**Hand-over after the customer visit: robot vacuum cleaner that also mops**

The buyer moulds plastics for appliance brands and wants a floor robot of its own for flats with hard floors, short rugs and pets. Volume is 100,000 a year, at a factory cost of 70 euros or less.

**Size.** It must pass between chair legs 360 mm apart (bristles may bend) and under furniture with 85 mm of room. Empty mass is at most 3 kg.

**Cleaning**
- It works in orderly rows and reaches along skirting boards.
- Suction is 2.1 kPa.
- It holds at least 150 ml of dirt and 150 ml of water, together up to 0.3 kg, and both are emptied without tools.
- It runs 2.6 hours on a charge at the quiet level, drawing 14 W, from a 14.4 V supply.

**Getting about**
- It drives at 0.25 m/s or more and crosses rounded sills 8 mm high.
- It never goes down stairs.
- It turns away from furniture that it touches anywhere on its front half, pushing with no more than 3 N.
- It survives a hand leaning on its top with 100 N, anywhere.

**Must work with**
- The buyer's dock has two sprung contacts, 62 mm apart and 46 mm behind the robot's front edge, which work 7 to 11 mm above the floor. It calls with a 38 kHz infrared signal, and so does the remote.
- The charger gives 19 V and 0.6 A, through the dock or a 5.5 x 2.1 mm plug.
- People also start it from a button on top or by phone.

**Safety.** EN 60335-1 and EN 60335-2-2 apply.

**Service.** Owners change battery, brushes and filters with one screwdriver at most.

**The buyer's limits.** Its tool room builds moulds that open straight, with plain slides; no collapsing or unscrewing cores. Assembly is by hand, with seasonal staff, so a lead in the wrong socket must do no damage.

The designer's answer:

**Under the sofa and between the chair legs**

Two limits shape everything: 360 mm between chair legs and 85 mm under furniture. A body with a square front would sweep corners better. But with the wheels on its middle line and 360 mm of width, each front corner lies √(180² + 180²) = 255 mm from the turning centre, so it can't turn between those legs. I take a round body of 325 mm with the drive wheels on its diameter, 226 mm apart, so that it turns in its own width. A round body stays 67 mm out of a room's corner. Two side brushes with bristles that reach nearly 40 mm beyond the skin win back most of that.

For orderly rows I weigh a laser turret against a gyroscope with wheel encoders. A turret needs about 20 mm on top, which would leave 65 mm for the body. A 66 mm wheel in its housing already reaches 69 mm. The turret also eats into the 70 euros. The gyroscope is one chip on the main board, so it wins. The price is drift on long runs.

The tank has to slide out without tools, and the mop should be the last thing to pass over the floor, so both go to the rear. The caster goes to the front, 120 mm ahead of the axle, with the battery just behind it as a counterweight. A full load of 0.3 kg sits 112 mm behind the axle and takes about 3 N off the caster. The roller lies between the wheels, 22 mm behind the axle.

**Air, dirt and water**

A blower inside the tank would give the shortest air path. But a 52 mm blower 23.5 mm high fills 50 ml, and the dust room holds about 180 ml under its filter, so the bin would miss 150 ml. The blower goes ahead of the roller instead. Air enters the bin through an 80 x 14 mm mouth, leaves through the filters in the lid, and returns over the roller's tunnel in a flat duct 9 mm high inside. A second duct takes it to a grille on the right. Soft foam seals the joints, squeezed by a third; at 10 kPa they push the tank back with about 10 N, which the latch holds. A rubber flap keeps the dirt in when the fan stops.

The blower is a bought brushless unit of 20 W and 2.1 kPa, since brushes would wear fast at 25,000 rpm. Wheels, roller and side brushes have brushed motors, for cost.

Water lies behind the dust, about 180 ml of it. A 30 ml/min diaphragm pump would empty that in six minutes, so it runs in pulses. It feeds a gutter in the mop plate, which floats on four catches. Two springs of 0.7 N each and the plate's own weight press the cloth, about 2 N in all.

**Wheels that keep hold**

I assume 2.5 kg empty, so 2.8 kg full. With rug drag at 15% of the weight and 1 N for the cloth, the robot needs about 5 N. Each wheel motor gives 2.5 mN·m at 4,900 rpm. Four spur stages of 61.5 to 1 make 80 rpm and, after losses, 0.11 N·m of that, so the two wheels push with 2 × 0.11 / 0.033 = 6.7 N. The speed is π × 0.066 × 80 / 60 = 0.28 m/s.

At an 8 mm sill a wheel that carries 10 N needs 10 × √(0.033² − 0.025²) = 0.22 N·m. The current limit allows 0.3. That puts 0.3 / 0.01155 = 26 N on the last tooth, about 25 MPa at module 0.7 and 4.2 mm of face. Damp PA6 yields at about 45 MPa; the teeth's fatigue isn't shown and must be worked out. Acetal wheels run against PA6 ones, so like never meshes with like.

Rigid wheels would lose the floor as soon as the belly rode on a sill. So each gearcase is an arm 52 mm long that swings about its motor's axis by 29°, which lets the wheel drop 25 mm. The spring must hold the tyre down but not lift the body. It gives 8.4 N on a 27 mm lever, or 4.4 N at the wheel. Rated torque adds 0.11 / 0.052 = 2.1 N. That makes 6.5 N, plus the weight of arm and wheel, against the 7 to 10 N that the wheel carries. Whether the arm rests on its stop in normal driving is open until both are weighed; if not, the spring must be softer. A switch stops the robot at two thirds of the drop.

A hand on top must not load the spring. A rib under the top shell stands 0.1 mm over the wheel housing, and a saddle inside bears on the arm right above the axle. With 100 N over one wheel, about 110 N reaches the tyre, 4.6 mm from the root of the output shaft's 5.6 mm square: 506 N·mm over 21 mm³, with a corner of the square downward, gives 24 MPa in PA6.

The belly is 9.5 mm up, clear of the sill. The roller's guard, 5 mm up, and the mop hang lower, so skids and a ramp lead the sill under them. The caster's cheeks are 28° ramps, which lift the nose until its roller has only 3 mm left to climb.

**Touching and not falling**

The bumper floats on two springs and travels 4 mm. Two fins trip two lever switches after 1.7 mm. There the springs give 1.2 N, the levers 0.3 N each and the friction of the 0.1 kg bumper about 0.4 N, 2.2 N together. At the end of the travel the springs give 1.8 N, which makes 2.8 N. That takes fifteen coils: with nine, the springs alone would reach 3.0 N there, and all together 4.0 N. At rest they still give 0.8 N, twice the friction, to bring the bumper back. Guiding it only at the nose lets a hit on one flank swing it and trip the near switch. Five infrared pairs behind a dark band see obstacles, and their 38 kHz receivers hear the dock and the remote too. Five more look at the floor: three at the nose and one outboard of each tyre, for turns. The foremost sits 32 mm ahead of the trailing caster's contact, which leaves 0.11 s to stop.

**Power and leads**

Four 18650 cells of 2,600 mAh hold 14.4 × 2.6 = 37 Wh; at 14 W that is 2.67 hours. Cells of 2,200 mAh would give 2.26. At full suction the robot draws about 3 A, and a charge lasts some 50 minutes. I accept that instead of doubling the pack. A slow 6.3 A fuse and the pack's own protection guard the supply.

Nearly every lead ends at sockets on the main board. Leads with unlike pins differ in plug series or number of ways, so a wrong plug either doesn't fit or does no harm, save between roller and side brushes. The wheel leads have slack at the pivot. The pump is fed through two spring leaves, so the tank has no lead to unplug.

**Making and building it**

At 100,000 a year, moulds pay for nearly every plastic piece. Shells are ABS, wheel housings PC-ABS, the tank PC, and gearcases acetal, because shafts run in them. Moulds that open straight mean thread-forming screws in cored holes, and windows under the snap hooks of guard and mop plate for the steel that forms them. To save tools and stock, one brass pinion serves five motors, one output gear serves both wheels and the roller, and all gearcases share one stack of heights. Left and right wheel cases are mirror images and need tools of their own.

The chassis takes the caster, sensors, side drives, roller head and wheel modules, then blower and ducts, mostly from above. Boards, tank and top shell follow, then the bumper. Battery, roller, guard and brushes go in from below, where the owner reaches them again: two screws for the battery, one per side brush, none for the roller.

**Check**

- Width: met, 326 mm over the rubber buffer, bristles aside.
- Height: met, 76.8 mm with the button at the top of its play.
- Mass: estimated at 2.5 kg; to be weighed.
- Dirt and water: met, about 180 ml each, filled up to the filter and the cap. The 0.3 kg load is to be tested on sills.
- Suction: missed. The blower is rated at 2.1 kPa; to be tested at the mouth. Leaks and filters can only lower it there, so a stronger blower is needed, chosen by the loss measured; it shortens the run at full suction.
- Running time: 2.67 hours by calculation, with little in hand; the 14 W is to be tested. Cells 3% under their nominal capacity, or aged, would miss 2.6 hours, so the pack needs larger ones.
- Speed: met, 0.28 m/s at rated load.
- Rows and skirting boards: to be tested.
- Sills: torque suffices, but grip depends on the tyre's lugs, and the mop's ramp begins only 6.9 mm up; to be tested. The guard just ahead of the mop rides up first and lifts the body by 8 − 5 = 3 mm. Even if the mop then hangs 1.5 mm low, its ramp begins 6.9 + 3 − 1.5 = 8.4 mm up, just over the sill. The side brushes' hubs hang 4.5 mm up, and a sill met aslant reaches them before the caster lifts the nose; they need ramps or a higher seat.
- Stairs: to be tested. Just after backing up, the caster points forward and leaves only 16 mm, or 0.06 s, so the robot must set off slowly. Nothing looks down at the rear, so it may back up only over floor that it has just crossed.
- Touch: missed. The switches trip at 2.2 N straight ahead. At 0.28 m/s the 2.3 mm that remain are too short to stop in, so the push stays under 3 N only if the infrared slows the robot first. A push from square abeam hardly moves the bumper back and may not trip it. Both are weak spots; to be tested. The bumper needs switches whose levers give further and, past the trip, the travel that braking from 0.28 m/s takes, which has to be measured, with springs soft enough to stay under 3 N over all of it. That costs room behind the skin which the foremost drop sensor and the caster now fill, so the nose must be laid out anew. The bumper also needs play sideways, and a switch on each flank for pushes from abeam.
- 100 N on top: to be tested. The 24 MPa leave out the notch at the square's root and the wheel screw's pull; work these out first, and a hand over caster, tank and middle.
- Dock, charger, remote, phone and button: contacts at the given places, 9 mm up, the jack fits, and the button works its switch within 0.3 mm; radio and infrared to be tested.
- Safety standards: to be tested.
- Service: met; filters need no tool. The tank's cap is welded, so a dead pump means a new tank.
- Moulds: open. Draft and windows are drawn, but partings and slides must still be worked out.
- Leads: missed. The roller's socket takes a side brush's plug and allows its jammed motor 1.1 A instead of 0.2 A, so the roller needs another plug series.
- Cost: not costed; to be added up against the 70 euros before release. The gyroscope, brushed motors and shared gears serve it.

**Bumps too hard**

The model that follows still has the 4 mm bumper, the low side brush hubs, the 2,600 mAh cells, the roller's old plug series and the 2.1 kPa blower. Bumper and hubs hold up its release, since they change moulds; the cells hold up only the pack's order, and the plug the main board's; the blower holds up only its own order if the stronger one fits the same mounts and ducts, and otherwise their moulds too.

design.py (build123d, millimetres) builds the pieces and their assembly, and ends with product, the parts list, where each made piece names the folder of its shop programs. Part 1 of 4:

FILE: design.py
"""Round robot vacuum and mop with gyroscope navigation. The front is toward -y, its left side toward +x."""

from functools import cache
from math import acos, asin, atan2, cos, degrees, dist, hypot, pi, radians, sin, tan

from build123d import *


ADD, CUT, KEEP, ASIDE = Mode.ADD, Mode.SUBTRACT, Mode.INTERSECT, Mode.PRIVATE
SIDES = (1, -1)  # left, right


def polar(r, angle, at=(0, 0)):
    return at[0] + r * cos(radians(angle)), at[1] + r * sin(radians(angle))


def bearing(r, angle):
    """The place at radius r, so many degrees to the left of straight ahead."""
    return polar(r, angle - 90)


def pairs(*places):
    return [(side * x, y) for x, y in places for side in SIDES]


def heading(a, b):
    return degrees(atan2(b[1] - a[1], b[0] - a[0]))


def centres(mesh):
    module, pinion, wheel = mesh
    return module * (pinion + wheel) / 2


def tip_radius(mesh):
    module, _, wheel = mesh
    return module * (wheel / 2 + 1 - SHIFT)


# ---- Moulding and screws
WALL, THIN, RIB = 2.2, 2.0, 1.4  # shells, small housings, ribs
DRAFT, FINE = 1.0, 0.6  # degrees on walls; on ribs, bosses and deep pockets
SHUT = 4  # degrees on the edges of windows and notches, where the mould's halves meet
VESTIGE = 0.55  # the room left over a trimmed gate
PILOT = {2.2: 1.8, 2.6: 2.15, 2.9: 2.4}  # cored holes for thread-forming screws
CLEAR = {2.2: 2.5, 2.6: 2.9, 2.9: 3.2}
BOSS = {2.2: 4.4, 2.6: 6.0, 2.9: 7.0}
ANCHOR_SCREW, FAN_SCREW = (2.2, 6.5, 7), (2.9, 13, 8)  # thread, length, flange
COVE, CASE_COVE, SMALL_COVE = 1.0, 0.8, 0.6  # radii in inside corners: of walls; of thin housings; of ribs
BOARD = 1.6
CATCH_W, CATCH_GAP = 8.5, 0.2  # a snap arm at its root; between it and its ledge

# ---- Skin
RADIUS, HEIGHT = 162.5, 75
FLOOR, FLOOR_R = 9.5, 138  # the underside, and where it begins to tuck up
DECK = 12.2
RIM_R, RIM_Z = 150, 17
SEAM = 24  # bumper and top shell stand on this line
RIM = [(RIM_R - 0.8, FLOOR), (RIM_R + 0.05, SEAM)]  # it leans enough for the mould to shut on it in the gaps
TUCK = [(FLOOR_R - 1.7, FLOOR - 1), (RIM_R + 1.7, RIM_Z + 1), (RADIUS, RIM_Z + 1), (RADIUS, FLOOR - 1)]
FLANGE = [(RIM_R - 1.4, SEAM - 3.4), (RIM_R - 0.2, SEAM - 3.4), (RIM_R - 0.2, SEAM - THIN, 1.2), (RADIUS - 0.8, SEAM - THIN), (RADIUS, SEAM), (RIM_R - 1.4, SEAM)]
BAND_Z, BAND_END, BAND_T, BAND_GATE = (38, 61), -24, 2.0, 10
BUFFER_Z, BUFFER_END, BUFFER_RIBS = (27, 35), 81, 4
TOP_R, LIP_R, BEVEL_R = 140, 144.5, 153
CEILING, SEAT_CEILING = 71.8, 70.9
OUTSIDE = [(RADIUS, SEAM), (162, BAND_Z[0]), (159.4, BAND_Z[1]), (158.4, 66, 14), (BEVEL_R, 74.4, 2), (LIP_R, HEIGHT)]
INSIDE = [(151.7, 72.4), (156.3, 65.2, 12), (157.2, 60.7), (159.8, BAND_Z[0]), (RADIUS - WALL, SEAM)]
LEDGE_Z = 70.3  # the underside of the ledge that the bumper's lip slides over
PANEL_R, PANEL_HALF, PANEL_BOW, PANEL_CORNER = 135, 92, 480, 24
PANEL_Z, PANEL_T, PANEL_GATE = 74, 2.5, 12
PANEL_PEGS = [(0, 0), (0, 100)]
BUTTON, BUTTON_D, LENS_T = (0, -83), 24, 1.2
BUTTON_TRAVEL, BUTTON_PLAY = 0.3, 0.25  # it rests on its switch, clear of the shell
BUTTON_BOARD_Z, BUTTON_SCREWS = 65.4, pairs((18, 0))
TACT_HEIGHT = 2.5  # its plunger keeps the light guide's gate off its body
SHELL_SCREWS, SHELL_POST_Z = pairs((47, -114), (62, -43), (112, 84)), 63
SHELL_RIBS = [((95.2, 56), (95.2, 116), 52.5), ((95, 100), (117, 100), 52.5), ((95, 70), (132, 70), 60), ((58, -30), (58, 44), 62), ((58, -20), (96, -20), 62), ((58, 12), (96, 12), 62)]
PORT_ANGLE, PORT_R, PORT_HALF, PORT_TOP = 113, 155, 24, 52  # switch panel and exhaust grille
ROCKER_AT, JACK_AT = (-7, 12), (12, 12)  # on the switch panel

# ---- Bumper. It floats: it slides back at its nose, and swings about the far stop when a flank is hit
BUMPER_TRAVEL, BUMPER_END, BUMPER_GATE = 4, -5, 18
BUMPER_SCREWS, BUMPER_PILOT = pairs(*[bearing(158.2, a) for a in (14, 42, 77)]), 5.1
NOSE, NOSE_HALF, LUG_Z, LUG_R = (0, -153), 10, (SEAM + 0.2, SEAM + 2.2), 156.6  # the chassis's lugs over the strip
BUMPER_STOP = (120.5, -100)  # where a peg of the strip rests against its lug
BUMPER_SWING = round(degrees(BUMPER_TRAVEL / 2 / BUMPER_STOP[0]), 2)  # about the far stop, at half travel
BUMPER_Z = 30  # height of its springs and switches
BUMPER_SPRING_X, BUMPER_SPRING_Y = 22, (-156, -138)
BUMP_ANGLE, BUMP_R, FIN_GAP = 24.5, 147.5, 0.2  # the switches face outward, each with its lever at a fin of the bumper
EYES, EYE_R = (-50, -25, 0, 25, 50), 141  # obstacle boards
EYE_HALF, EYE_FRONT, EYE_HEIGHT, EYE_PAIR = 12, -10.6, 7.8, 7.3  # lamp and receiver lie so far to each side
FRAME_Z, EYE_Z = 38, 45
FRAME_R, FRAME_ANGLES = 143, (14, -14, 58, -58)
FRAME_SCREWS = [bearing(FRAME_R, angle) for angle in FRAME_ANGLES]

# ---- Snap switch, 12.8 x 6.5 x 5.8 with holes 6.5 apart. Its lever's tip goes 4.4 and trips it after 1.3
SWITCH, SWITCH_HOLES, SWITCH_TABS = (12.8, 6.5, 5.8), [(-3.25, 5), (3.25, 5)], (-5.1, 0, 5.1)
LEVER_HINGE, LEVER_L, LEVER_SWING = (-5.4, -0.8), 17, 15
LEVER_TIP = polar(LEVER_L, -LEVER_SWING, LEVER_HINGE)

# ---- Gearcases: one stack of heights serves all three kinds
SHIFT, PRESSURE_ANGLE = 0.4, 20
CASE_SPLIT, CASE_TOP = 7.7, 14
LOW, HIGH = (3.3, 7.5), (7.9, 11.2)  # the two planes that gears run in
GEAR_PIN, PIN_Z, PIN_PLAY = (2, 11.8), 0.9, 0.4  # needle rollers, which are up to 0.27 shorter and never longer
STUB_END = PIN_Z + GEAR_PIN[1] + PIN_PLAY - 0.15 - VESTIGE  # the output gears' stubs stop short of their seats, to clear the gate's vestige
GEAR_ROOM, GEAR_GATE = 0.5, 3.4  # round the teeth; the radius of the gate, clear of the hub's thrust face
PINION_TEETH, PINION_MODULE, PINION_Z, PINION_L, PINION_BORE, PINION_LEAD = 10, 0.5, 7.6, 4, 1.984, 0.2  # a 5/64 in drill's bore, for a knurled 2 mm shaft
JOURNAL_D, STUB_D, SQUARE, SQUARE_Z = 8, 5, 5.6, (-11.5, -4.4)
BUSH_D, BUSH_Z = 11, (-4, 3)
CAN_D, CAN_L, MOTOR_HOLES = 24.4, 31, 17  # 370-size motor
FLAT_CAN_D, FLAT_CAN_L = 32, 19.5  # 500-size motor

# ---- Wheel modules. Own frame: x to the rear, y up, z outward; origin on the pivot at the motor's face
WHEEL_D, WHEEL_Z, RIM_D, LUGS = 66, (-17, -1), 56, 24
ARM, DROP = 52, 29
PIVOT = (122, -ARM, WHEEL_D / 2)
AXLE = (ARM, 0)
WHEEL_TRAIN = [(PINION_MODULE, PINION_TEETH, 30), (0.5, 14, 42), (0.7, 13, 35), (0.7, 13, 33)]  # module, pinion, wheel: 61.5 to 1
FIRST = polar(centres(WHEEL_TRAIN[0]), -25)
SECOND = polar(centres(WHEEL_TRAIN[1]), 30, FIRST)
SPAN, THIRD_A, THIRD_B = dist(SECOND, AXLE), centres(WHEEL_TRAIN[2]), centres(WHEEL_TRAIN[3])
THIRD = polar(THIRD_A, heading(SECOND, AXLE) - degrees(acos((THIRD_A**2 + SPAN**2 - THIRD_B**2) / (2 * THIRD_A * SPAN))), SECOND)
WHEEL_SHAFTS = [(0, 0), FIRST, SECOND, THIRD, AXLE]
WHEEL_MOTOR_TURN = 90
ARM_SCREWS = [(19, -13.5), (36.5, 13.2), (10, 12.5)]
SLEEVE_R, HORN, ANCHOR, SPRING_PLANE = 14.2, (4, 27), (74, 21), 7
STOP_PEG, STOP_PEG_D = (27, 7), 6
HOUSING_Z, HOUSING_FOOT, HOUSING_BROW, HOUSING_R = (-22, 16.7), -20.5, -11, WHEEL_D / 2 + 3.2
HOUSING_SCREWS, HOUSING_EAR_ROOTS = [(-12, 19), (82, 26), (91.5, -16)], [(0, 14), AXLE, (0, -16)]
MODULE_EARS, EAR_Y, EAR_T = [(18.5, -28.5), (94, -16), (66, 21.5)], -7, 3.6  # x and z of the three screws into the chassis
SADDLE_X, SADDLE_Z = (46, 58), 11.2  # the arm's upper stop, over the axle
LIFT_ANGLE, LIFT_AT = 40, (-7, 19.3)  # the lift switch, with its lever's tip next to the sleeve
CAM_ANGLE, CAM_R = LIFT_ANGLE + DROP + 9, 18  # trips it at two thirds of the drop, and takes the tip 3 in
ENCODER_Z, MAGNET_Z = -CAN_L - 0.5, -CAN_L - 4.6

# ---- Side brushes. Own frame: origin on the brush's axis under the case, x toward the motor
BRUSH, SIDE_CASE_Z = (98.5, -86), 18.2
BRUSH_SLOPE, BRUSH_ROOT, TUFT_D, TUFT_DEPTH, TUFT_L = 16, (21, 6.7), 2.4, 8, 51  # unbent, the tufts would end 7 below the floor
BRUSH_POSE = {1: -44, -1: 219}
BRUSH_SQUARE, HUB_Z = 5, (5.5, 15)
COLLAR_R, COLLAR_Z = (3, 5), 4.5  # round the hub's screw; it takes the gate
SIDE_TRAIN = [(PINION_MODULE, PINION_TEETH, 55), (0.5, 10, 55)]  # 30.25 to 1
SIDE_SHAFTS = [(centres(SIDE_TRAIN[0]) + centres(SIDE_TRAIN[1]), 0), (centres(SIDE_TRAIN[1]), 0), (0, 0)]
SIDE_CASE_R = tip_radius(SIDE_TRAIN[0]) + GEAR_ROOM + THIN
SIDE_SCREWS = [(8, 18.2), (8, -18.2), (52.4, 0)]

# ---- Roller. The drive's own frame: x to the rear, y up, z to the left; origin on the roller's axis
ROLLER_Y, ROLLER_D, CORE_D, CORE_HALF = 22, 41, 22, 71
ROLLER_BITE = 1.5  # the floor bends the pile by so much
ROLLER_Z = ROLLER_D / 2 - ROLLER_BITE
TUNNEL_R, TUNNEL_Z, TUNNEL_X = 21, 20, (-92, 77)
TUNNEL_TOP = TUNNEL_Z + TUNNEL_R + THIN
TUNNEL_SCREWS = [(-70, -6), (19, -6), (-70, 48.5), (70, 48.5)]
MOUTH_HALF, MOUTH_Z, MOUTH_Y = 40, (22, 36), 53.9
CATCH_X = {-1: 32, 1: 57}  # the guard's front and rear catches
GUARD_Z, CAP_X = 5, -75
GUARD_SKIDS, GUARD_NOSE = (-62, -17, 17, 62), 9  # they lead a sill under the guard
GRIP_HALF, GRIP_Y = 12, -22  # a fingertip's room over the guard's tab
ROLLER_TRAIN = [(PINION_MODULE, PINION_TEETH, 56), (0.7, 25, 33)]  # 7.4 to 1
ROLLER_ANGLE, ROLLER_CASE_X = 166, TUNNEL_X[1] + THIN + 0.2
ROLLER_SHAFTS = [polar(centres(ROLLER_TRAIN[0]) + centres(ROLLER_TRAIN[1]), ROLLER_ANGLE), polar(centres(ROLLER_TRAIN[1]), ROLLER_ANGLE), (0, 0)]
ROLLER_CASE_SCREWS = [(-33, 26), (7, 16.5), (-49, 20)]
ROLLER_CASE_EARS = [(-55, 3.8), (20, 3.8)]

# ---- Caster
CASTER, WELL_R, WELL_TOP, SOCKET_TOP = (0, -120), 18, 25, 42
CASTER_D, CASTER_W, CASTER_BORE, TRAIL, STEM_D, STEM_HEAD, STEM_Z = 18, 16, 2.92, 8, 4, (7, 1.2), (18.8, SOCKET_TOP + 2.5)
SKIRT_Z, SKID_Z, SKID_SLOPE = 12, 3, 28  # the fork's cheeks are ramps that lift the nose until the roller has only 3 to climb

# ---- Underside and electrics
BATTERY_AT, BATTERY, POCKET, POCKET_TOP = (0, -79), (71.5, 38, 38), (74, 40.5), 51
NICHE, NICHE_TOP, PLUG = (30.5, -53.2), 36, (10, 4.8)  # where the pack plugs in, behind its door
RECESS_Z, RECESS_R = 14.4, 136.5
RECESS = [(76, -36), (-76, -36), (-76, -98), (-40, -140), (40, -140), (76, -98)]
COVER_SCREWS, DOOR_SCREWS = pairs((51, -53), (57, -105)), pairs((45, -70))
PADS, PAD, PAD_T, PAD_BEND, PAD_FLANGE, PAD_PROUD = pairs((31, -117)), (15, 16), 0.46, 0.5, 3.5, 0.5
PAD_HOLE, SHELL_WELL = 9, 7.6  # pass a 2-pin JST EH plug, and a shell screw
DROP_SENSORS = [((0, -143.6), 0, 32), ((77, -116), 72, 24), ((-77, -116), -72, 24)]  # place, turn, height
DROP_SCREW, DROP_PAIR = (0, 7.6), 2.6
SIDE_DROP, SIDE_DROP_Z, SIDE_DROP_SCREW = (143, -24), 25, (0, -9.4)  # outboard of each tyre and ahead of its axle
MAIN_AT, MAIN, MAIN_Z = (0, -78.5), (156, 57), 56
MAIN_SCREWS = pairs((70, -57), (46, -101))
CHASSIS_RIBS = [  # from, to, top; the same on both sides
    ((62, -43), (93.5, -33.5), 19), ((47, -114), (34.6, -138.7), 25), ((96.5, -33), (96.5, 53), 24), ((112, 84), (123.5, 83), 40), ((106, 42), (96.5, 42), 24), ((70, 49), (70, 53), TUNNEL_Z),
]
RAISED_RIBS = [((62, -43), (70, -57), 48), ((62, -43), (38, -59), 42), ((47, -114), (46, -101), 48), ((46, -101), (38, -96), 48), ((26, -50), (26, -58), 24)]  # on the raised floor
RIGHT_RIBS = [((62, -43), (62, -10), 27), ((46, -53), (46, -10), 27), ((80, -38), (80, -10), 27), ((94, -11), (20, -11), 25)]
SPEAKER_AT, SPEAKER_D = (111, 60), 23
FAN_AT, FAN_R, FAN_Z, FAN_EARS = (0, -29), 26, (28, 51.5), [(31, -14), (29, -41), (-29, -44)]
DUCT_Z, DUCT_END, DUCT_SCREWS, AIR_HALF = (56.5, 65.5), 53.5, pairs((32.5, 26)), 26
PORT_SEAL, LID_SEAL, FAN_SEAL, SEAL_W = 3, 2.4, 4.5, 3  # soft polyurethane foam of 10 kPa at most when squeezed by a third: 10 N on the tank, 10 on the lid
OUTLET_X, OUTLET_Y, OUTLET_Z = -40, (-24.5, -5.5), (FAN_Z[0] + THIN, FAN_Z[1] - THIN)  # the blower's outlet
EXHAUST_WALL, EXHAUST_JOINT, EXHAUST_TOP, EXHAUST_X = 1.6, OUTLET_Z[1], 70.7, (-99.3, -83)  # it runs between wheel module and contacts
EXHAUST_INLET, EXHAUST_SCREWS, GRILLE_FOAM = OUTLET_X - 0.7 * PORT_SEAL, [(-72, -33), (-104, 72)], (40, 26, 6)
EXHAUST_GATE = (EXHAUST_SCREWS[0][0], EXHAUST_SCREWS[0][1] - 3.1, EXHAUST_JOINT)  # on the front ear's flat

# ---- Tank
BAY_Y, BAY_HALF, BAY_TOP, RAIL_X = 52, 93.6, 69, 88
TANK_Y, TANK_HALF, TANK_R, TANK_Z = 55.5, 93, 158.5, (12.4, 50)
DUST_HALF, DUST_END = 64, 112
CAP_TOP = TANK_Z[1] + THIN
HINGE_Y, HINGE_Z, HINGE_X, LID_Z, LID_SWING = 113.5, 55.6, 44, (53.6, 68.5), 134
HINGE_PIN, HINGE_BORE = (2, 12), 1.98
LID_CATCH, CATCH_BEND = (67.9, 69.9, 61, 84), 3.4  # the sprung arm's x and y; degrees
LID_BOX, LID_WALL, FILTER_Z = (58, 62, 104), 1.7, (LID_Z[0] - 10, LID_Z[0])
LATCH_Y, LATCH_FLOOR, LATCH_TRAVEL = (143, 155), 24, 3
LATCH_BLADE, LATCH_BITE = (143.85, 147.05), 1.6
FILLER, FILLER_D = (69, 124.5), 14
DIRECTOR = 0.4  # height of the ridge that melts in the weld
FLAP_Z, FLAP_ROOT, FLAP_T, FLAP_SWING = (20, 44), 38, 0.5, 70
PUMP_X, PUMP_Y, PUMP_Z, PUMP_PORTS, DRAIN_Y = -79, (66, 82, 94), 36, 4, 106
PICK_UP = (DUST_END + THIN + 5.3, TANK_Z[0] + 3)  # y and z of the strainer
CONTACTS, CONTACT_Z = (-78, -70), 45.5
CONTACT_SHANK, CONTACT_HEAD = (2, 5), (4.6, 0.8)
LEAF_W, LEAF_T, LEAF_BEND, LEAF_SLOPE, LEAF_FOOT, LEAF_LEG, LEAF_TAIL = 5.5, 0.3, 1.2, 50, (-6, 8), 15, 2.8
LEAF_TIP = polar(LEAF_LEG, -LEAF_SLOPE, (LEAF_FOOT[1], 0))
LEAF_REACH = LEAF_TIP[0] - LEAF_BEND / sin(radians(LEAF_SLOPE)) + LEAF_BEND + LEAF_T
LEAF_Y, LEAF_Z = TANK_Y - CONTACT_HEAD[1] - LEAF_REACH, CONTACT_Z - LEAF_TIP[1]
LEAF_SCREWS = [(x, LEAF_Y) for x in CONTACTS]
MOP_Z, MOP_HALF, MOP_R, MOP_Y = 3, 104, 148, 57
MOP_FLOAT, MOP_CATCHES, MOP_BEND = (-1.5, 1.8), pairs((86, 64), (86, 106)), 5  # down and up from a level floor; degrees
MOP_SPRINGS, MOP_SEAT = pairs((44, 95)), 0.6


# ---------------------------------------------------------------- sketches and features
def rect(x0, x1, y0, y1, r=0):
    with BuildSketch(mode=ASIDE) as sketch:
        with Locations(((x0 + x1) / 2, (y0 + y1) / 2)):
            RectangleRounded(abs(x1 - x0), abs(y1 - y0), r) if r else Rectangle(abs(x1 - x0), abs(y1 - y0))
    return sketch.sketch


def circle(at, r):
    with BuildSketch(mode=ASIDE) as sketch:
        with Locations(at):
            Circle(r)
    return sketch.sketch


def outline(points):
    """A polygon; a third number rounds that corner."""
    with BuildSketch(mode=ASIDE) as sketch:
        with BuildLine():
            Polyline(*[p[:2] for p in points], close=True)
        make_face()
        for x, y, *r in points:
            if r:
                fillet(sketch.vertices().sort_by_distance((x, y, 0))[0], r[0])
    return sketch.sketch


def handed(side, points):
    """A polygon that is listed anticlockwise for the left side, or its image on the right."""
    return outline([(side * x, y) for x, y in points][::side])


def hull(circles, grow=0):
    """The belt line round circles (x, y, r) that are listed anticlockwise."""
    ring = [((x, y), r + grow) for x, y, r in circles]
    ways = [heading(a, b) - 90 + degrees(asin((ra - rb) / dist(a, b))) for (a, ra), (b, rb) in zip(ring, ring[1:] + ring[:1])]
    with BuildSketch(mode=ASIDE) as sketch:
        with BuildLine():
            for k, (at, r) in enumerate(ring):
                come, go, (to, reach) = ways[k - 1], ways[k], ring[(k + 1) % len(ring)]
                ThreePointArc(polar(r, come, at), polar(r, come + (go - come) % 360 / 2, at), polar(r, go, at))
                Line(polar(r, go, at), polar(reach, go, to))
        make_face()
    return sketch.sketch


def slab(sketch, z0, z1, draft=DRAFT, mode=ADD, on=Plane.XY):
    """Extrudes a sketch from height z0 to z1 of a plane; with draft it narrows toward z1."""
    way = on.z_dir * (1 if z1 > z0 else -1)
    faces = [on.offset(z0) * face for face in sketch.faces()]
    extrude([f if f.normal_at().dot(way) > 0 else -f for f in faces], abs(z1 - z0), taper=draft, mode=mode)


def level(edges, *heights):
    return ShapeList(edge for edge in edges if any(all(abs((edge @ t).Z - z) < 1e-3 for t in (0, 0.5, 1)) for z in heights))


def corners(part, inside=True):
    """The edges at which two faces meet in a sharp hollow, or else in a ridge."""
    sides = {}
    for face in part.faces():
        for edge in face.edges():
            sides.setdefault(edge, []).append((face.normal_at(edge @ 0.5), edge % 0.5))
    sharp = lambda one, other: one[0].get_angle(other[0]) > 20 and (one[0].cross(other[0]).dot(one[1]) < 0) == inside
    return ShapeList(edge for edge, two in sides.items() if len(two) == 2 and sharp(*two))


def domed(sketch, z0, z1, r, draft=DRAFT, mode=ADD):
    """A slab whose edges are rounded, all but those at z0."""
    with BuildPart(mode=ASIDE) as block:
        slab(sketch, 0, abs(z1 - z0), draft)
        fillet(corners(block, False) - level(block.edges(), 0), r)
    add(Pos(0, 0, z0) * (block.part if z1 > z0 else block.part.mirror(Plane.XY)), mode=mode)


def cove(wall, floor, r, way=1):
    """The section of a fillet at the foot of a wall that rises (or hangs: way = -1) from a floor."""
    foot, back, top = floor - way * r / 20, floor - way * r, floor + way * 1.2 * r
    return [(wall - r, back), (wall + 1.2 * r, back), (wall + 1.2 * r, foot), (wall, foot, r), (wall, top), (wall - r, top)]


def footed(sketch, z0, z1, r, draft=DRAFT, shoulder=0):
    """A slab with a fillet round its foot, which is sunk by a tenth of its radius into the floor at z0, and a radius on its shoulder."""
    box, foot = sketch.bounding_box(), z0 - r / 10
    with BuildPart(mode=ASIDE) as block:
        slab(rect(box.min.X - 2 * r, box.max.X + 2 * r, box.min.Y - 2 * r, box.max.Y + 2 * r), foot - 1, foot, 0)
        slab(sketch, foot, z1, draft)
        fillet(level(corners(block), foot), r)
        if shoulder:
            fillet(level(block.edges(), z1), shoulder)
        split(bisect_by=Plane.XY.offset(z0 - r / 20))
    add(block.part)


def posts(places, d, z0, z1, draft=FINE, mode=ADD, on=Plane.XY):
    """Round bosses, d across at z0 and narrowing toward z1."""
    length = abs(z1 - z0)
    with Locations(*[on.location * Pos(x, y, z0) * Rot(0 if z1 > z0 else 180, 0, 0) for x, y in places]):
        standing = dict(align=(Align.CENTER, Align.CENTER, Align.MIN), mode=mode)
        Cone(d / 2, d / 2 - length * tan(radians(draft)), length, **standing) if draft else Cylinder(d / 2, length, **standing)


def holes(places, d, z0, z1, draft=0, on=Plane.XY):
    posts(places, d, z0, z1, draft, CUT, on)


def pilots(places, screw, z0, z1, mode=CUT):
    """Cored holes for thread-forming screws that enter at z0, with a lead-in."""
    posts(places, PILOT[screw], z0, z1, FINE, mode)
    posts(places, PILOT[screw] + 0.6, z0, z0 + (0.5 if z1 > z0 else -0.5), 35, mode)


def rib(a, b, z0, z1, r=0):
    """A straight rib from a to b that is RIB thick at its edge z1, with a radius r at its foot."""
    half = RIB / 2 + abs(z1 - z0) * tan(radians(FINE))
    plan = Pos(*a) * Rot(0, 0, heading(a, b)) * rect(0, dist(a, b), -half, half)
    footed(plan, z0, z1, r, FINE) if r else slab(plan, z0, z1, FINE)


def skid(x0, x1, profile):
    """A runner between x0 and x1 with a (y, z) profile; it narrows downward."""
    heights = [point[1] for point in profile]
    with BuildPart(mode=ASIDE) as runner:
        slab(outline(profile), x0, x1, 0, on=ACROSS)
        slab(rect(x0, x1, -RADIUS, RADIUS), max(heights), min(heights), FINE, KEEP)
    add(runner.part)


def turned(profile, start=0, arc=360, mode=ADD, at=(0, 0)):
    """Revolves an (r, z) profile about an upright axis."""
    revolve(Pos(*at) * Rot(0, 0, start) * (Plane.XZ * outline(profile)), Axis((*at, 0), (0, 0, 1)), arc, mode=mode)


def moved(place, points):
    return [tuple((place * Pos(*p)).position)[:2] for p in points]


def teeth(module, count, shift):
    """An involute gear's outline, with a tooth on the x axis."""
    pitch, angle = module * count / 2, radians(PRESSURE_ANGLE)
    base, tip, root = pitch * cos(angle), pitch + module * (1 + shift), pitch - module * (1.25 - shift)
    thick = module * (pi / 2 + 2 * shift * tan(angle)) - (0.04 if shift > 0 else 0.18 * module)
    roll = lambda r: tan(acos(base / r)) - acos(base / r) if r > base else 0
    half = lambda r: degrees(thick / (2 * pitch) + roll(pitch) - roll(r))
    flank = [max(base, root), 0.6 * max(base, root) + 0.4 * tip, tip]
    edges = []
    for k in range(count):
        at = 360 * k / count
        rise, fall = [polar(r, at - half(r)) for r in flank], [polar(r, at + half(r)) for r in flank[::-1]]
        edges += [Edge.make_three_point_arc(*rise), Edge.make_line(rise[-1], fall[0]), Edge.make_three_point_arc(*fall)]
        foot, next_foot = polar(root, at + half(root)), polar(root, at + 360 / count - half(root))
        if base > root + 0.01:
            edges += [Edge.make_line(fall[-1], foot), Edge.make_line(foot, next_foot), Edge.make_line(next_foot, polar(base, at + 360 / count - half(base)))]
        else:
            edges.append(Edge.make_line(fall[-1], polar(flank[0], at + 360 / count - half(flank[0]))))
    return Face(Wire(edges))


def mirrored(shape):
    with BuildPart() as part:
        add(mirror(shape, Plane.XY, mode=ASIDE))
    return part.part


ORIGIN = [(0, 0)]
AHEAD = Plane.XZ  # x and z of the robot, heights toward the front
ACROSS = Plane.YZ  # y and z of the robot, heights toward its left
UPRIGHT = Plane.ZX  # in a module's frame: its z and x, heights upward


def port_place(side):
    return Rot(0, 0, side * PORT_ANGLE)


def drop_place(at, turn):
    return Pos(*at) * Rot(0, 0, turn)


def side_place(side):
    return Pos(side * BRUSH[0], BRUSH[1], SIDE_CASE_Z) * Rot(0, 0, 90 + 90 * side)


def side_drop_place(side):
    return Pos(side * SIDE_DROP[0], SIDE_DROP[1])


def switch_place(side):
    """The right one lies on its other face, so that both levers point outboard."""
    return Rot(0, 0, side * BUMP_ANGLE) * Pos(0, -BUMP_R, BUMPER_Z) * Rot(0, 90 - 90 * side, 0)


LIFT_PLACE = Rot(0, 0, LIFT_ANGLE - 90) * Pos(*LIFT_AT)
MODULE_SCREWS = pairs(*[(PIVOT[0] + z, PIVOT[1] + x) for x, z in MODULE_EARS])
DRIVE_SCREWS = [(ROLLER_CASE_X + z, ROLLER_Y + x) for x, z in ROLLER_CASE_EARS]


# ---------------------------------------------------------------- body
def recess_outline(inset=0):
    with BuildSketch(mode=ASIDE) as sketch:
        add(outline([(x, y, 6) for x, y in RECESS]))
        Circle(RECESS_R, mode=KEEP)
        if inset:
            offset(amount=-inset)
    return sketch.sketch


def pocket_outline(grow=0):
    (x, y), (length, width) = BATTERY_AT, POCKET
    return rect(x - length / 2 - grow, x + length / 2 + grow, y - width / 2 - grow, y + width / 2 + grow, 2 + grow)


def niche_outline(grow=0):
    return Pos(*NICHE) * rect(-6.5 - grow, 6.5 + grow, -9, 3.1 + grow, 1 + grow)


def plug_outline(grow=0):
    return rect(-PLUG[0] / 2 - grow, PLUG[0] / 2 + grow, -PLUG[1] / 2 - grow, PLUG[1] / 2 + grow)


def drop_tunnels(place, z, half):
    """Lamp and receiver each look down a tunnel of their own, which begins at the board."""
    for side in SIDES:
        slab(place * rect(side * 0.5, side * (DROP_PAIR + 2.5), -half, half, 1), z, FLOOR, FINE, CUT)


def lug_outlines():
    """Over the bumper's strip: its guide at the nose, its two stops, and one over each end."""
    x, y = BUMPER_STOP
    stops = [handed(side, [(x - 17, y - 7.5), (x - 6.6, y - 7.5), (x, y), (x - 10, y)]) for side in SIDES]
    return [rect(-NOSE_HALF, NOSE_HALF, -155.8, -148.5, 0.5), *stops, *[rect(side * 148.2, side * LUG_R, -14.5, -5, 1) for side in SIDES]]


def bay_walls():
    """Round three sides of the tank, with a rib to the shell's post on each side."""
    outer, front, rear, end = BAY_HALF + 2.8, BAY_Y - 0.4, BAY_Y + 2.4, 114.5
    (x, y), half = SHELL_SCREWS[4], 1.1
    left = [(outer, front, 1), (outer, y - half, 1.2), (x, y - half), (x, y + half), (outer, y + half, 1.2), (outer, end, 1), (BAY_HALF, end), (BAY_HALF, rear, 1.2)]
    return outline(left + [(-x, *rest) for x, *rest in left[::-1]])


def grip_mouth(mode):
    """Opens the fingertip's recess toward the roller."""
    edge, top = ROLLER_Y - 23.3, RECESS_Z + THIN
    slab(outline([(edge, FLOOR), (7, FLOOR), (7, top), (edge - (top - FLOOR) * tan(radians(SHUT)), top)]), -GRIP_HALF - 3.2, GRIP_HALF + 3.2, 0, mode, ACROSS)


def make_chassis():
    """The dish that carries every module. All inside it"""
    brushes, inner = pairs(BRUSH), RIM_R - 2.4
    side_screws = [p for side in SIDES for p in moved(side_place(side), SIDE_SCREWS)]
    switch_holes = [moved(switch_place(side), SWITCH_HOLES) for side in SIDES]
    drop_screws = [moved(drop_place(at, turn), [DROP_SCREW]) for at, turn, _ in DROP_SENSORS]
    with BuildPart() as part:
        # floor and tucked rim, the wall behind the bumper, the flange under the top shell
        turned([(0, FLOOR), *RIM, (inner, SEAM), (inner - 0.1, RIM_Z + 1, 2), (FLOOR_R - 0.6, DECK, 4), (0, DECK)])
        turned([(inner, SEAM), (RIM_R + 0.05, SEAM), (RIM_R - 0.15, FRAME_Z), (inner + 0.2, FRAME_Z)], 180, 180)
        turned(FLANGE, 0, 180)
        for start in (3, 35, 128, 166):
            turned([(158.2, SEAM), (160, SEAM), (159.7, SEAM + 2), (158.4, SEAM + 2)], start, 11)
        for lug in lug_outlines():
            slab(lug, *LUG_Z)
        # raised floor over the bottom cover, battery pocket, caster well, brush recesses
        footed(recess_outline(-THIN), DECK, RECESS_Z + WALL, COVE, shoulder=WALL)
        footed(pocket_outline(THIN + 0.6), RECESS_Z + WALL, POCKET_TOP + THIN, COVE, shoulder=WALL)
        slab(niche_outline(THIN), DECK, NICHE_TOP, FINE)
        footed(rect(-GRIP_HALF - THIN, GRIP_HALF + THIN, GRIP_Y - THIN, 5, 5), DECK, RECESS_Z + THIN, COVE, shoulder=WALL)
        domed(circle(CASTER, WELL_R + THIN), DECK, WELL_TOP + THIN, SMALL_COVE + THIN)
        turned(cove(WELL_R + THIN - 0.15, RECESS_Z + WALL, COVE), -45, 270, at=CASTER)
        footed(circle(CASTER, 4.5), WELL_TOP + THIN, SOCKET_TOP, COVE, FINE)
        for at in brushes:
            turned([(0, DECK - 1), (22, DECK - 1), (15, SIDE_CASE_Z - 0.2), (0, SIDE_CASE_Z - 0.2)], at=at)
        # tank bay
        slab(rect(-BAY_HALF - 0.2, BAY_HALF + 0.2, TANK_Y + 1, 170), SEAM + 3, DECK, FINE, CUT)
        footed(bay_walls(), DECK, CAP_TOP, COVE, FINE)
        for side in SIDES:
            slab(rect(side * 55, side * 57, BAY_Y + 1, TANK_Y), DECK, DECK + 5)  # the tank meets these 0.6 past its latch
        # screw posts
        posts(SHELL_SCREWS, 11.4, DECK, SHELL_POST_Z)
        posts(MAIN_SCREWS, 7.6, DECK, MAIN_Z)
        posts(FRAME_SCREWS, 7.4, DECK, FRAME_Z)
        for angle in FRAME_ANGLES:
            slab(Rot(0, 0, angle) * rect(-3.2, 3.2, -inner - 1, -FRAME_R - 0.5), DECK, FRAME_Z, FINE)
        posts(MODULE_SCREWS, BOSS[2.9], DECK, PIVOT[2] + EAR_Y)
        posts(side_screws, BOSS[2.6], DECK, SIDE_CASE_Z + CASE_SPLIT - THIN)
        posts(TUNNEL_SCREWS + DRIVE_SCREWS, BOSS[2.6], DECK, TUNNEL_Z)
        posts(FAN_EARS, BOSS[2.9], DECK, FAN_Z[0] - 2)
        posts(EXHAUST_SCREWS, BOSS[2.6], DECK, EXHAUST_JOINT - THIN)
        posts(COVER_SCREWS + DOOR_SCREWS, BOSS[2.6], DECK, RECESS_Z + 7.6)
        posts([p for two in switch_holes for p in two], BOSS[2.2], DECK, BUMPER_Z - SWITCH[2] / 2)
        posts([two[1] for two in switch_holes], 1.9, BUMPER_Z - SWITCH[2] / 2, BUMPER_Z, 0)
        with BuildPart():  # ribs tie the posts to the walls
            for side in SIDES:
                for a, b, top in CHASSIS_RIBS + (RIGHT_RIBS if side < 0 else []):
                    rib((side * a[0], a[1]), (side * b[0], b[1]), DECK, top, SMALL_COVE)
                for a, b, top in RAISED_RIBS:
                    rib((side * a[0], a[1]), (side * b[0], b[1]), RECESS_Z + WALL, top, SMALL_COVE)
        with BuildPart():  # fillets round the posts on the raised floor
            for places, d in ((SHELL_SCREWS[:4], 11.4), (MAIN_SCREWS, 7.6), (FAN_EARS[1:], BOSS[2.9]), (COVER_SCREWS + DOOR_SCREWS, BOSS[2.6])):
                for at in places:
                    turned(cove(d / 2 - 0.1, RECESS_Z + WALL, SMALL_COVE), at=at)
        # drop sensor pockets, spring seats, speaker ring, grooved posts for the side panels
        for (at, turn, z), screw in zip(DROP_SENSORS, drop_screws):
            slab(drop_place(at, turn) * rect(-7.2, 7.2, -5, 5, 1), DECK, z, FINE)
            posts(screw, BOSS[2.6], DECK, z)
            slab(drop_place(at, turn) * rect(-2.6, 2.6, 4, 6.6), DECK, z, FINE)
        for side in SIDES:
            slab(side_drop_place(side) * handed(side, [(-4, -13), (1.8, -13), (4.6, 6.8), (-4, 6.8)]), DECK, SIDE_DROP_Z, FINE)
            x, seat = side * BUMPER_SPRING_X, BUMPER_SPRING_Y[1]
            slab(rect(x - 5.2, x + 5.2, seat - 6, seat + THIN), DECK, BUMPER_Z + 4, FINE)
            for end in SIDES:
                slab(port_place(side) * rect(end * (PORT_HALF - 3), end * (PORT_HALF + 2.2), -PORT_R - 2.2, -PORT_R + 4.4), SEAM, PORT_TOP - 8, FINE)
                slab(port_place(side) * rect(end * (PORT_HALF - 4), end * (PORT_HALF + 0.4), -PORT_R - 0.35, -PORT_R + THIN + 0.35), PORT_TOP - 8, SEAM, FINE, CUT)
        posts([SPEAKER_AT], SPEAKER_D + 3.6, DECK, DECK + 3, DRAFT)
        holes([SPEAKER_AT], SPEAKER_D + 0.4, DECK + 3, DECK)

        # the tuck, and hollows that open downward
        turned(TUCK, mode=CUT)
        domed(recess_outline(), FLOOR, RECESS_Z, COVE, DRAFT, CUT)
        domed(pocket_outline(0.7), FLOOR, POCKET_TOP, COVE, DRAFT, CUT)
        domed(circle(CASTER, WELL_R), FLOOR, WELL_TOP, SMALL_COVE, DRAFT, CUT)
        domed(rect(-GRIP_HALF, GRIP_HALF, GRIP_Y, 5, 3), FLOOR, RECESS_Z, COVE, DRAFT, CUT)
        for at in brushes:
            turned([(0, FLOOR), (20.5, FLOOR), (14, SIDE_CASE_Z - WALL, 2), (0, SIDE_CASE_Z - WALL)], mode=CUT, at=at)
        holes(SHELL_SCREWS, SHELL_WELL, FLOOR, SHELL_POST_Z - THIN, FINE)
        holes(MAIN_SCREWS, 4.4, FLOOR, MAIN_Z - 8, FINE)
        holes(FRAME_SCREWS, 4, FLOOR, FRAME_Z - 7, FINE)
        # openings
        for side in SIDES:
            slab(rect(side * (PIVOT[0] - 20), side * (PIVOT[0] + 17.5), -63.2, 37, 2), SIDE_DROP_Z, FLOOR, FINE, CUT)
            slab(rect(side * 126, side * 156, -69.6, -44), FRAME_Z, FLOOR, FINE, CUT)
            x, seat = side * BUMPER_SPRING_X, BUMPER_SPRING_Y[1]
            slab(rect(x - 3.4, x + 3.4, seat - 14, seat + 0.05), FRAME_Z, BUMPER_Z - 3.2, FINE, CUT)
            slab(rect(x - 3.3, x + 3.3, seat - 4.2, seat + 0.2), FLOOR, BUMPER_Z - 3.2 - THIN, FINE, CUT)
            slab(Rot(0, 0, side * BUMP_ANGLE) * rect(-side * 7.2, side * 19, -RIM_R - 2, -BUMP_R + 2.4), FRAME_Z, BUMPER_Z - 3.5, FINE, CUT)
            slab(rect(side * (NOSE_HALF + 0.05), side * (NOSE_HALF + 3.2), -RIM_R - 1, -146), FRAME_Z, SEAM - 0.4, FINE, CUT)
            slab(rect(side * 138, side * 156, -45, SIDE_DROP[1] + 9), FRAME_Z, SIDE_DROP_Z, FINE, CUT)
            drop_tunnels(side_drop_place(side) * Rot(0, 0, 90), SIDE_DROP_Z, 2.3)
            pilots(moved(side_drop_place(side), [SIDE_DROP_SCREW]), 2.6, SIDE_DROP_Z, SIDE_DROP_Z - 7)
            for way, x in CATCH_X.items():
                slab(rect(side * x - 7, side * x + 7, ROLLER_Y + way * 20, ROLLER_Y + way * 28.6), FLOOR, DECK, 0, CUT)
        slab(rect(TUNNEL_X[0] - 2.4, ROLLER_CASE_X, ROLLER_Y - 23.3, ROLLER_Y + 23.3), FLOOR, DECK, 0, CUT)
        grip_mouth(CUT)
        slab(rect(ROLLER_CASE_X - 0.5, ROLLER_CASE_X + CASE_TOP + 0.6, -25, 37.4), FLOOR, DECK, 0, CUT)
        slab(rect(-RAIL_X, RAIL_X, TANK_Y + 1, 170), FLOOR, DECK, 0, CUT)
        slab(rect(-MOUTH_HALF - 7, MOUTH_HALF + 7, BAY_Y - 2, BAY_Y + 4), CAP_TOP, MOUTH_Z[0] - 6, FINE, CUT)
        slab(rect(CONTACTS[0] - 4.3, CONTACTS[1] + 4.3, BAY_Y - 2, BAY_Y + 4), CAP_TOP, TUNNEL_TOP - 0.5, FINE, CUT)
        slab(niche_outline(), FLOOR, NICHE_TOP - THIN, FINE, CUT)
        slab(Pos(*NICHE) * plug_outline(0.1), NICHE_TOP - THIN, NICHE_TOP, 0, CUT)
        for (at, turn, z), screw in zip(DROP_SENSORS, drop_screws):
            drop_tunnels(drop_place(at, turn), z, 2.8)
            pilots(screw, 2.6, z, z - 7)
        for x, y in PADS:
            holes([(x, y)], PAD_HOLE, RECESS_Z, RECESS_Z + WALL)
            for end in SIDES:  # ribs that hold the pad's flanges down
                slab(rect(x - 6, x + 6, y + end * (PAD[1] / 2 + 1.4), y + end * (PAD[1] / 2 + 1.4 + RIB)), RECESS_Z, FLOOR + THIN + PAD_T + 0.04, 0)
        holes([CASTER], STEM_D + 0.2, WELL_TOP, SOCKET_TOP)
        holes(brushes, 11.4, FLOOR, SIDE_CASE_Z)
        holes([SPEAKER_AT, *[polar(6, a, SPEAKER_AT) for a in range(0, 360, 60)]], 2.4, FLOOR, DECK)
        # screw holes
        holes(SHELL_SCREWS, CLEAR[2.9], SHELL_POST_Z - THIN, SHELL_POST_Z)
        pilots(MAIN_SCREWS, 2.6, MAIN_Z, MAIN_Z - 8)
        pilots(FRAME_SCREWS, 2.6, FRAME_Z, FRAME_Z - 7)
        pilots(MODULE_SCREWS[:4], 2.9, PIVOT[2] + EAR_Y, DECK)
        pilots(MODULE_SCREWS[4:], 2.9, PIVOT[2] + EAR_Y, PIVOT[2] + EAR_Y - 8.1)
        pilots(side_screws, 2.6, SIDE_CASE_Z + CASE_SPLIT - THIN, RECESS_Z + 1.5)
        pilots(TUNNEL_SCREWS + DRIVE_SCREWS, 2.6, TUNNEL_Z, DECK)
        pilots(FAN_EARS, 2.9, FAN_Z[0] - 2, RECESS_Z + 1.5)
        pilots(EXHAUST_SCREWS, 2.6, EXHAUST_JOINT - THIN, EXHAUST_JOINT - THIN - 8)
        pilots(COVER_SCREWS + DOOR_SCREWS, 2.6, RECESS_Z, RECESS_Z + 6.6)
        pilots([two[0] for two in switch_holes], 2.2, BUMPER_Z - SWITCH[2] / 2, RECESS_Z + 2)
    return part.part


def panel_outline(grow=0):
    with BuildSketch(mode=ASIDE) as sketch:
        Circle(PANEL_R + grow)
        for side in SIDES:
            with Locations((side * (PANEL_HALF - PANEL_BOW), 0)):
                Circle(PANEL_BOW + grow, mode=KEEP)
        fillet([v for v in sketch.vertices() if abs(v.Y) > 1], PANEL_CORNER + grow)
    return sketch.sketch


def make_top_shell():
    button_screws = moved(Pos(*BUTTON), BUTTON_SCREWS)
    with BuildPart() as part:
        # rear half with its skirt; front half with the ledge that the bumper's lip slides over
        turned([(0, CEILING), (151.8, CEILING, COVE), *INSIDE[1:], *OUTSIDE, (0, HEIGHT)], 0, 180)
        turned([(0, CEILING), (TOP_R - 2.3, CEILING), (TOP_R - 2.2, LEDGE_Z), (147.1, LEDGE_Z), (147, 72.3), (TOP_R + 0.1, 72.3), (TOP_R, HEIGHT, 0.8), (0, HEIGHT)], 180, 180)
        slab(panel_outline(0.3), HEIGHT, PANEL_Z, 0, CUT)
        slab(rect(PANEL_HALF - 1.6, PANEL_HALF + 0.2, -PANEL_GATE / 2 - 1, PANEL_GATE / 2 + 1), PANEL_Z, PANEL_Z - VESTIGE, 0, CUT)  # clears the panel's gate
        slab(panel_outline(3.2), CEILING, SEAT_CEILING, 0)  # keeps the wall even under the panel's seat
        holes([BUTTON], BUTTON_D + 4.6, SEAT_CEILING, CEILING)
        posts(PANEL_PEGS, 6, PANEL_Z, HEIGHT, 0)
        # tank opening and side ports
        slab(rect(-BAY_HALF - 0.5, BAY_HALF + 0.5, 100, 170), SEAM, BAY_TOP, FINE, CUT)
        for side in SIDES:
            slab(port_place(side) * rect(-PORT_HALF + 3, PORT_HALF - 3, -170, -150), SEAM, PORT_TOP - 4, DRAFT, CUT)
        # bosses, and ribs that hold down tank, duct and side panels
        posts(SHELL_SCREWS, BOSS[2.9], CEILING, SHELL_POST_Z)
        posts(button_screws, BOSS[2.2] + 0.4, CEILING, BUTTON_BOARD_Z + BOARD)
        posts([FAN_AT], 20, CEILING, DUCT_Z[1] + THIN, DRAFT)
        holes([FAN_AT], 20 - 2 * RIB, DUCT_Z[1] + THIN, SEAT_CEILING, DRAFT)
        slab(rect(-12, 12, LATCH_BLADE[1] - 0.13, LATCH_BLADE[1] + THIN), CEILING, BAY_TOP, 0)
        turned([(TOP_R - 2.2, LEDGE_Z), (TOP_R - 2, 56), (TOP_R - 0.4, 56), (TOP_R - 0.2, LEDGE_Z + 0.05, CASE_COVE), (TOP_R + 1, LEDGE_Z + 0.05), (TOP_R + 1, LEDGE_Z + 1), (TOP_R - 1, LEDGE_Z + 1)], 270 - 60, 120)  # keeps fingers from the boards
        for side in SIDES:
            slab(Rot(0, 0, side * 60) * rect(-1, 1, -TOP_R - 3, -TOP_R + 5), 56, LEDGE_Z, DRAFT, CUT)
            for a, b, edge in SHELL_RIBS:
                rib((side * a[0], a[1]), (side * b[0], b[1]), CEILING, edge)
            slab(rect(side * 50, side * (50 + RIB), 5, 138), CEILING, BAY_TOP, DRAFT)
            slab(rect(side * 52, side * 130, 44, 44 + RIB), CEILING, BAY_TOP + 0.4, DRAFT)
            slab(rect(side * 96, side * (PIVOT[0] + 15.5), -THIN / 2, THIN / 2), CEILING, PIVOT[2] + HOUSING_R + 0.1, DRAFT)  # leads a load on the top straight into the wheel module
            slab(port_place(side) * rect(-0.8, 0.8, -PORT_R - 0.5, -PORT_R + 7), 70, PORT_TOP + 0.2, FINE)
            slab(port_place(side) * rect(-0.85, 0.85, -152, -PORT_R + 7.05), CEILING, 70, FINE)
        slab(exhaust_outline(-0.4), EXHAUST_JOINT, SEAT_CEILING, FINE, CUT)  # the ribs straddle the exhaust duct
        pilots(SHELL_SCREWS, 2.9, SHELL_POST_Z, CEILING)
        pilots(button_screws, 2.2, BUTTON_BOARD_Z + BOARD, CEILING + 0.7)
        holes([BUTTON], BUTTON_D + 0.5, CEILING, HEIGHT)
    return part.part


def make_glossy_panel():
    with BuildPart() as part:
        slab(panel_outline(), PANEL_Z, PANEL_Z + PANEL_T, 0)
        fillet(part.faces().sort_by(Axis.Z)[-1].edges(), 1)
        holes([BUTTON], BUTTON_D + 0.5, PANEL_Z, PANEL_Z + PANEL_T)
        holes(PANEL_PEGS, 6.3, PANEL_Z, HEIGHT + 0.1)
        holes(PANEL_PEGS[:1], 6.3, PANEL_Z, HEIGHT + 0.5)  # clears the shell's sprue
    return part.part


def make_button():
    r, top, brim = BUTTON_D / 2, PANEL_Z + PANEL_T, CEILING - BUTTON_PLAY
    with BuildPart() as part:
        turned([(2.2, top - 2.6), (r - 1.6, top - 2.6), (r - 1.5, brim - 1.3), (r + 2, brim - 1.3), (r + 2, brim), (r, brim), (r - 0.05, top, 0.5), (4, top), (4, top - LENS_T), (2.2, top - LENS_T)])
    return part.part


def make_light_guide():
    top = PANEL_Z + PANEL_T
    with BuildPart() as part:
        posts(ORIGIN, 7.9, top - LENS_T, top, 0)
        posts(ORIGIN, 4.3, top - LENS_T, BUTTON_BOARD_Z + BOARD + TACT_HEIGHT)  # the stem works the switch
    return part.part


def band_outline(grow=0):
    """The dark band as seen from the side."""
    return rect(-200, BAND_END + grow, BAND_Z[0] - grow, BAND_Z[1] + grow, 3 + grow)


def bumper_inside():
    """Its inner face from the lip down, which steps in behind the band."""
    (low_r, low), (high_r, high) = OUTSIDE[1:3]
    step = BAND_T + 1.8
    return [(LIP_R, 73), (*INSIDE[0], COVE), (155.3, 66.8), (high_r - step, high + 1.5), (low_r - step + 0.1, low - 1.5), (RADIUS - WALL - 0.4, low - 3.5), INSIDE[-1]]

def make_bumper():
    (low_r, low), (high_r, high) = OUTSIDE[1:3]
    with BuildPart() as part:
        turned([*OUTSIDE, *bumper_inside()], 180, 180)
        slab(rect(-170, 170, BUMPER_END, 10), 0, 80, 0, CUT)
        with BuildPart(mode=ASIDE) as seat:  # the band's seat
            turned([(low_r - BAND_T, low - 0.1), (low_r + 2, low - 0.6), (high_r + 2, high + 0.6), (high_r - BAND_T, high + 0.1)], 180, 180)
            slab(band_outline(0.45), -170, 170, 0, KEEP, ACROSS)
        add(seat.part, mode=CUT)
        slab(rect(-BAND_GATE / 2 - 0.6, BAND_GATE / 2 + 0.6, low - VESTIGE - 0.05, low + 1), low_r + 1, low_r - 1.6, DRAFT, CUT, AHEAD)  # clears the band's gate
        turned([(RADIUS - 0.7, BUFFER_Z[0] - 0.1), (RADIUS + 1, BUFFER_Z[0] - 0.4), (RADIUS + 1, BUFFER_Z[1] + 0.4), (RADIUS - 0.9, BUFFER_Z[1] + 0.1)], 270 - BUFFER_END - 0.2, 2 * BUFFER_END + 0.4, CUT)
        for angle in EYES:  # behind the band lamp and receiver each have a window
            for side in SIDES:
                (x0, _), (x1, _) = bearing(158, angle + side * 1.1), bearing(158, angle + side * 4.6)
                slab(rect(x0, x1, EYE_Z - 2, EYE_Z + 11, 2), 164 * cos(radians(max(abs(angle) - 5, 0))), 150 * cos(radians(abs(angle) + 5)), DRAFT, CUT, AHEAD)
        with BuildPart(mode=ASIDE) as inside:  # fins for the switches' levers, screw bosses and spring pegs
            for side in SIDES:
                (x, y), = moved(switch_place(side), [LEVER_TIP])
                slab(rect(x - 4.5, x + 4.5, BUMPER_Z - 1.2, BUMPER_Z + 1.2), 10 - y, -5 - y, FINE, on=AHEAD)
            holes(ORIGIN, 2 * (hypot(x, y) + FIN_GAP), SEAM, low)
            for x, y in BUMPER_SCREWS:
                slab(rect(x - 2.35, x + 2.35, SEAM - 1, SEAM + 6.4), 170, -y - 2.3, 0, on=AHEAD) if abs(x) < 50 else slab(rect(x - 2.55, x + 2.55, SEAM - 1, SEAM + 6.4), -y + 20, -y - 2.3, FINE, on=AHEAD)
            seats = pairs((BUMPER_SPRING_X, BUMPER_Z))
            posts(seats, 6.4, 162, -BUMPER_SPRING_Y[0], DRAFT, on=AHEAD)
            posts(seats, 4.4, -BUMPER_SPRING_Y[0], -BUMPER_SPRING_Y[0] - 6, 3, on=AHEAD)
            posts(ORIGIN, 2 * RADIUS - 3, SEAM, low, 0, KEEP)
        add(inside.part)
        pilots(BUMPER_SCREWS, 2.2, SEAM, SEAM + BUMPER_PILOT)
    return part.part


BAND_BACK = [(r - BAND_T + 0.05, z) for r, z in OUTSIDE[1:3]]
BAND_TIP = [(BAND_END - 2, BAND_Z[0] - 0.1), (BAND_END, BAND_Z[0] + 2), (BAND_END - 0.3, BAND_Z[1] - 2), (BAND_END - 2.3, BAND_Z[1] + 0.1)]


def make_dark_band():
    low, high = BAND_Z
    with BuildPart() as part:
        turned([BAND_BACK[0], *OUTSIDE[1:3], BAND_BACK[1]], 180, 180)
        for side in SIDES:  # the ends, with clipped corners
            slab(outline([*BAND_TIP, (5, high + 0.1), (5, low - 0.1)]), side * 140, side * 170, 0, CUT, ACROSS)
    return part.part


def make_buffer():
    low, high = BUFFER_Z
    pitch, face = (high - low) / BUFFER_RIBS, RADIUS + 0.6
    ribs = [point for k in range(BUFFER_RIBS) for point in ((face - 0.5, low + k * pitch), (face, low + (k + 0.3) * pitch), (face, low + (k + 0.7) * pitch))]
    with BuildPart() as part:
        turned([(RADIUS - 0.65, low), *ribs, (face - 0.5, high), (RADIUS - 0.85, high)], 270 - BUFFER_END, 2 * BUFFER_END)
    return part.part


def make_bumper_strip():
    low, inner = SEAM - THIN, RIM_R + BUMPER_TRAVEL + 0.6
    with BuildPart() as part:
        turned([(inner, low), (RADIUS - 0.7, low), (RADIUS - 0.02, low + 0.7), (RADIUS, SEAM), (inner, SEAM)], 180, 180)
        slab(rect(-16, 16, -inner - 1, -RIM_R - BUMPER_TRAVEL - 0.05), low, SEAM, 0)  # takes a knock to the chassis's wall
        for side in SIDES:  # cheeks beside the nose's lug, pegs that hold it against the springs, a tab under each end's lug
            x, y = BUMPER_STOP
            slab(rect(side * (NOSE_HALF + 0.25), side * (NOSE_HALF + 2.4), -159.2, -RIM_R - 0.8), SEAM, LUG_Z[1])
            peg = handed(side, [(x - 3.4, y), (x + 3.4, y), (x + 7, y + 5), (x + 0.6, y + 5)])
            slab(peg, SEAM, LUG_Z[1])
            slab(peg, SEAM, low, 0)
            slab(rect(side * 153, side * 159, -16, BUMPER_END, 1.5), low, SEAM, 0)
            slab(rect(side * 128, side * (PIVOT[0] + 19.2), -71.4, -55, 2), low, SEAM, 0, CUT)  # room for the wheel module
        slab(rect(-170, 170, BUMPER_END, 10), low, SEAM, 0, CUT)
        slab(rect(BUMPER_GATE - 4.5, BUMPER_GATE + 4.5, -RADIUS, -RADIUS + 3.6), SEAM, SEAM - VESTIGE, 0, CUT)  # clears the bumper's gate
        holes(BUMPER_SCREWS, CLEAR[2.2], low, SEAM)
    return part.part


def make_front_frame():
    """Carries the obstacle boards and covers the bumper's springs"""
    places = [bearing(EYE_R, a) for a in EYES]
    with BuildPart() as part:
        turned([(133, FRAME_Z), (RIM_R - 0.2, FRAME_Z), (RIM_R - 0.3, FRAME_Z + THIN), (133.1, FRAME_Z + THIN)], 205, 130)
        slab(rect(-170, 170, -70.5, 0), FRAME_Z, EYE_Z, 0, CUT)
        posts(places, BOSS[2.6], FRAME_Z + THIN, EYE_Z)
        fillet(corners(part), SMALL_COVE)
        for angle in EYES:  # a fence squares each board and its hood
            for end in SIDES:
                footed(Rot(0, 0, angle) * rect(end * (EYE_HALF + 0.15), end * (EYE_HALF + 1.8), -EYE_R - 4, -EYE_R + 4), FRAME_Z + THIN, EYE_Z + BOARD + THIN, SMALL_COVE, FINE)
        pilots(places, 2.6, EYE_Z, FRAME_Z)
        holes(FRAME_SCREWS, CLEAR[2.6], FRAME_Z, FRAME_Z + THIN)
    return part.part


def eye_windows(mode):
    for side in SIDES:
        slab(rect(side * (EYE_PAIR - 2.4), side * (EYE_PAIR + 2.4), EYE_FRONT - 1.5, 0), 0, EYE_HEIGHT, SHUT, mode)


def make_eye_hood():
    """Black. Shuts lamp and receiver into a tunnel each, so that neither sees the other or its image in the band"""
    rear, height, wall = 4.8, EYE_HEIGHT, 1.2
    with BuildPart() as part:
        slab(rect(-3.4, 3.4, EYE_FRONT, rear), 0, THIN, FINE)
        for side in SIDES:
            x = side * EYE_PAIR
            slab(rect(side * 2.7, side * EYE_HALF, EYE_FRONT, rear), 0, height + wall, FINE)
            slab(rect(x - 3.5, x + 3.5, -3.6, rear - wall), 0, height, FINE, CUT)
        eye_windows(CUT)
        fillet(corners(part), SMALL_COVE)
        fillet(level(part.edges(), height + wall).filter_by(Axis.Y), wall)
        holes(ORIGIN, 5.3, THIN, height)  # the screw's seat
        holes(ORIGIN, CLEAR[2.6], 0, THIN)
    return part.part


def door_outline(grow=0):
    with BuildSketch(mode=ASIDE) as sketch:
        add(pocket_outline(1.4 + grow))
        add(niche_outline(1 + grow))
        add(hull([(*at, 5.4) for at in DOOR_SCREWS], grow))
    return sketch.sketch


def screw_wells(places):
    """Sinks the screws of a cover below its face."""
    posts(places, 8.4, FLOOR + THIN, RECESS_Z, DRAFT)
    holes(places, 5.4, FLOOR, RECESS_Z - THIN, DRAFT)
    holes(places, CLEAR[2.6], FLOOR, RECESS_Z)


def make_bottom_cover():
    """Closes the front of the underside and carries the charging pads"""
    with BuildPart() as part:
        slab(recess_outline(0.3), FLOOR, FLOOR + THIN, 0)
        slab(rect(-RADIUS, RADIUS, RECESS[0][1] - VESTIGE - 0.05, 0), FLOOR, FLOOR + THIN, 0, CUT)  # the gate is on this edge
        for side in SIDES:
            slab(rect(side * 70, side * (70 + RIB), -96, -64), FLOOR + THIN, RECESS_Z, 0)
            slab(rect(side * 3, side * 44, -44, -44 + RIB), FLOOR + THIN, RECESS_Z, 0)
        screw_wells(COVER_SCREWS)
        slab(door_outline(0.3), FLOOR, RECESS_Z, 0, CUT)
        holes([CASTER], 2 * WELL_R + 0.4, FLOOR, RECESS_Z)
        holes(SHELL_SCREWS[:4], SHELL_WELL, FLOOR, FLOOR + THIN)
        slab(rect(-12, 12, CASTER[1] - 20, CASTER[1] + 21), FLOOR, RECESS_Z, 0, CUT)
        for x, y in PADS:
            for grow, z in ((0.15, FLOOR), (PAD_BEND + 0.1, FLOOR + THIN - PAD_BEND)):
                slab(Pos(x, y) * rect(-PAD[0] / 2 - 0.15, PAD[0] / 2 + 0.15, -PAD[1] / 2 - grow, PAD[1] / 2 + grow), z, FLOOR + THIN, 0, CUT)
    return part.part


def make_battery_door():
    with BuildPart() as part:
        slab(door_outline(), FLOOR, FLOOR + THIN, 0)
        screw_wells(DOOR_SCREWS)
    return part.part


def make_battery_pad():
    with BuildPart() as part:
        slab(rect(-15, 15, -8, 8, 2), 0, 2, 0)
    return part.part
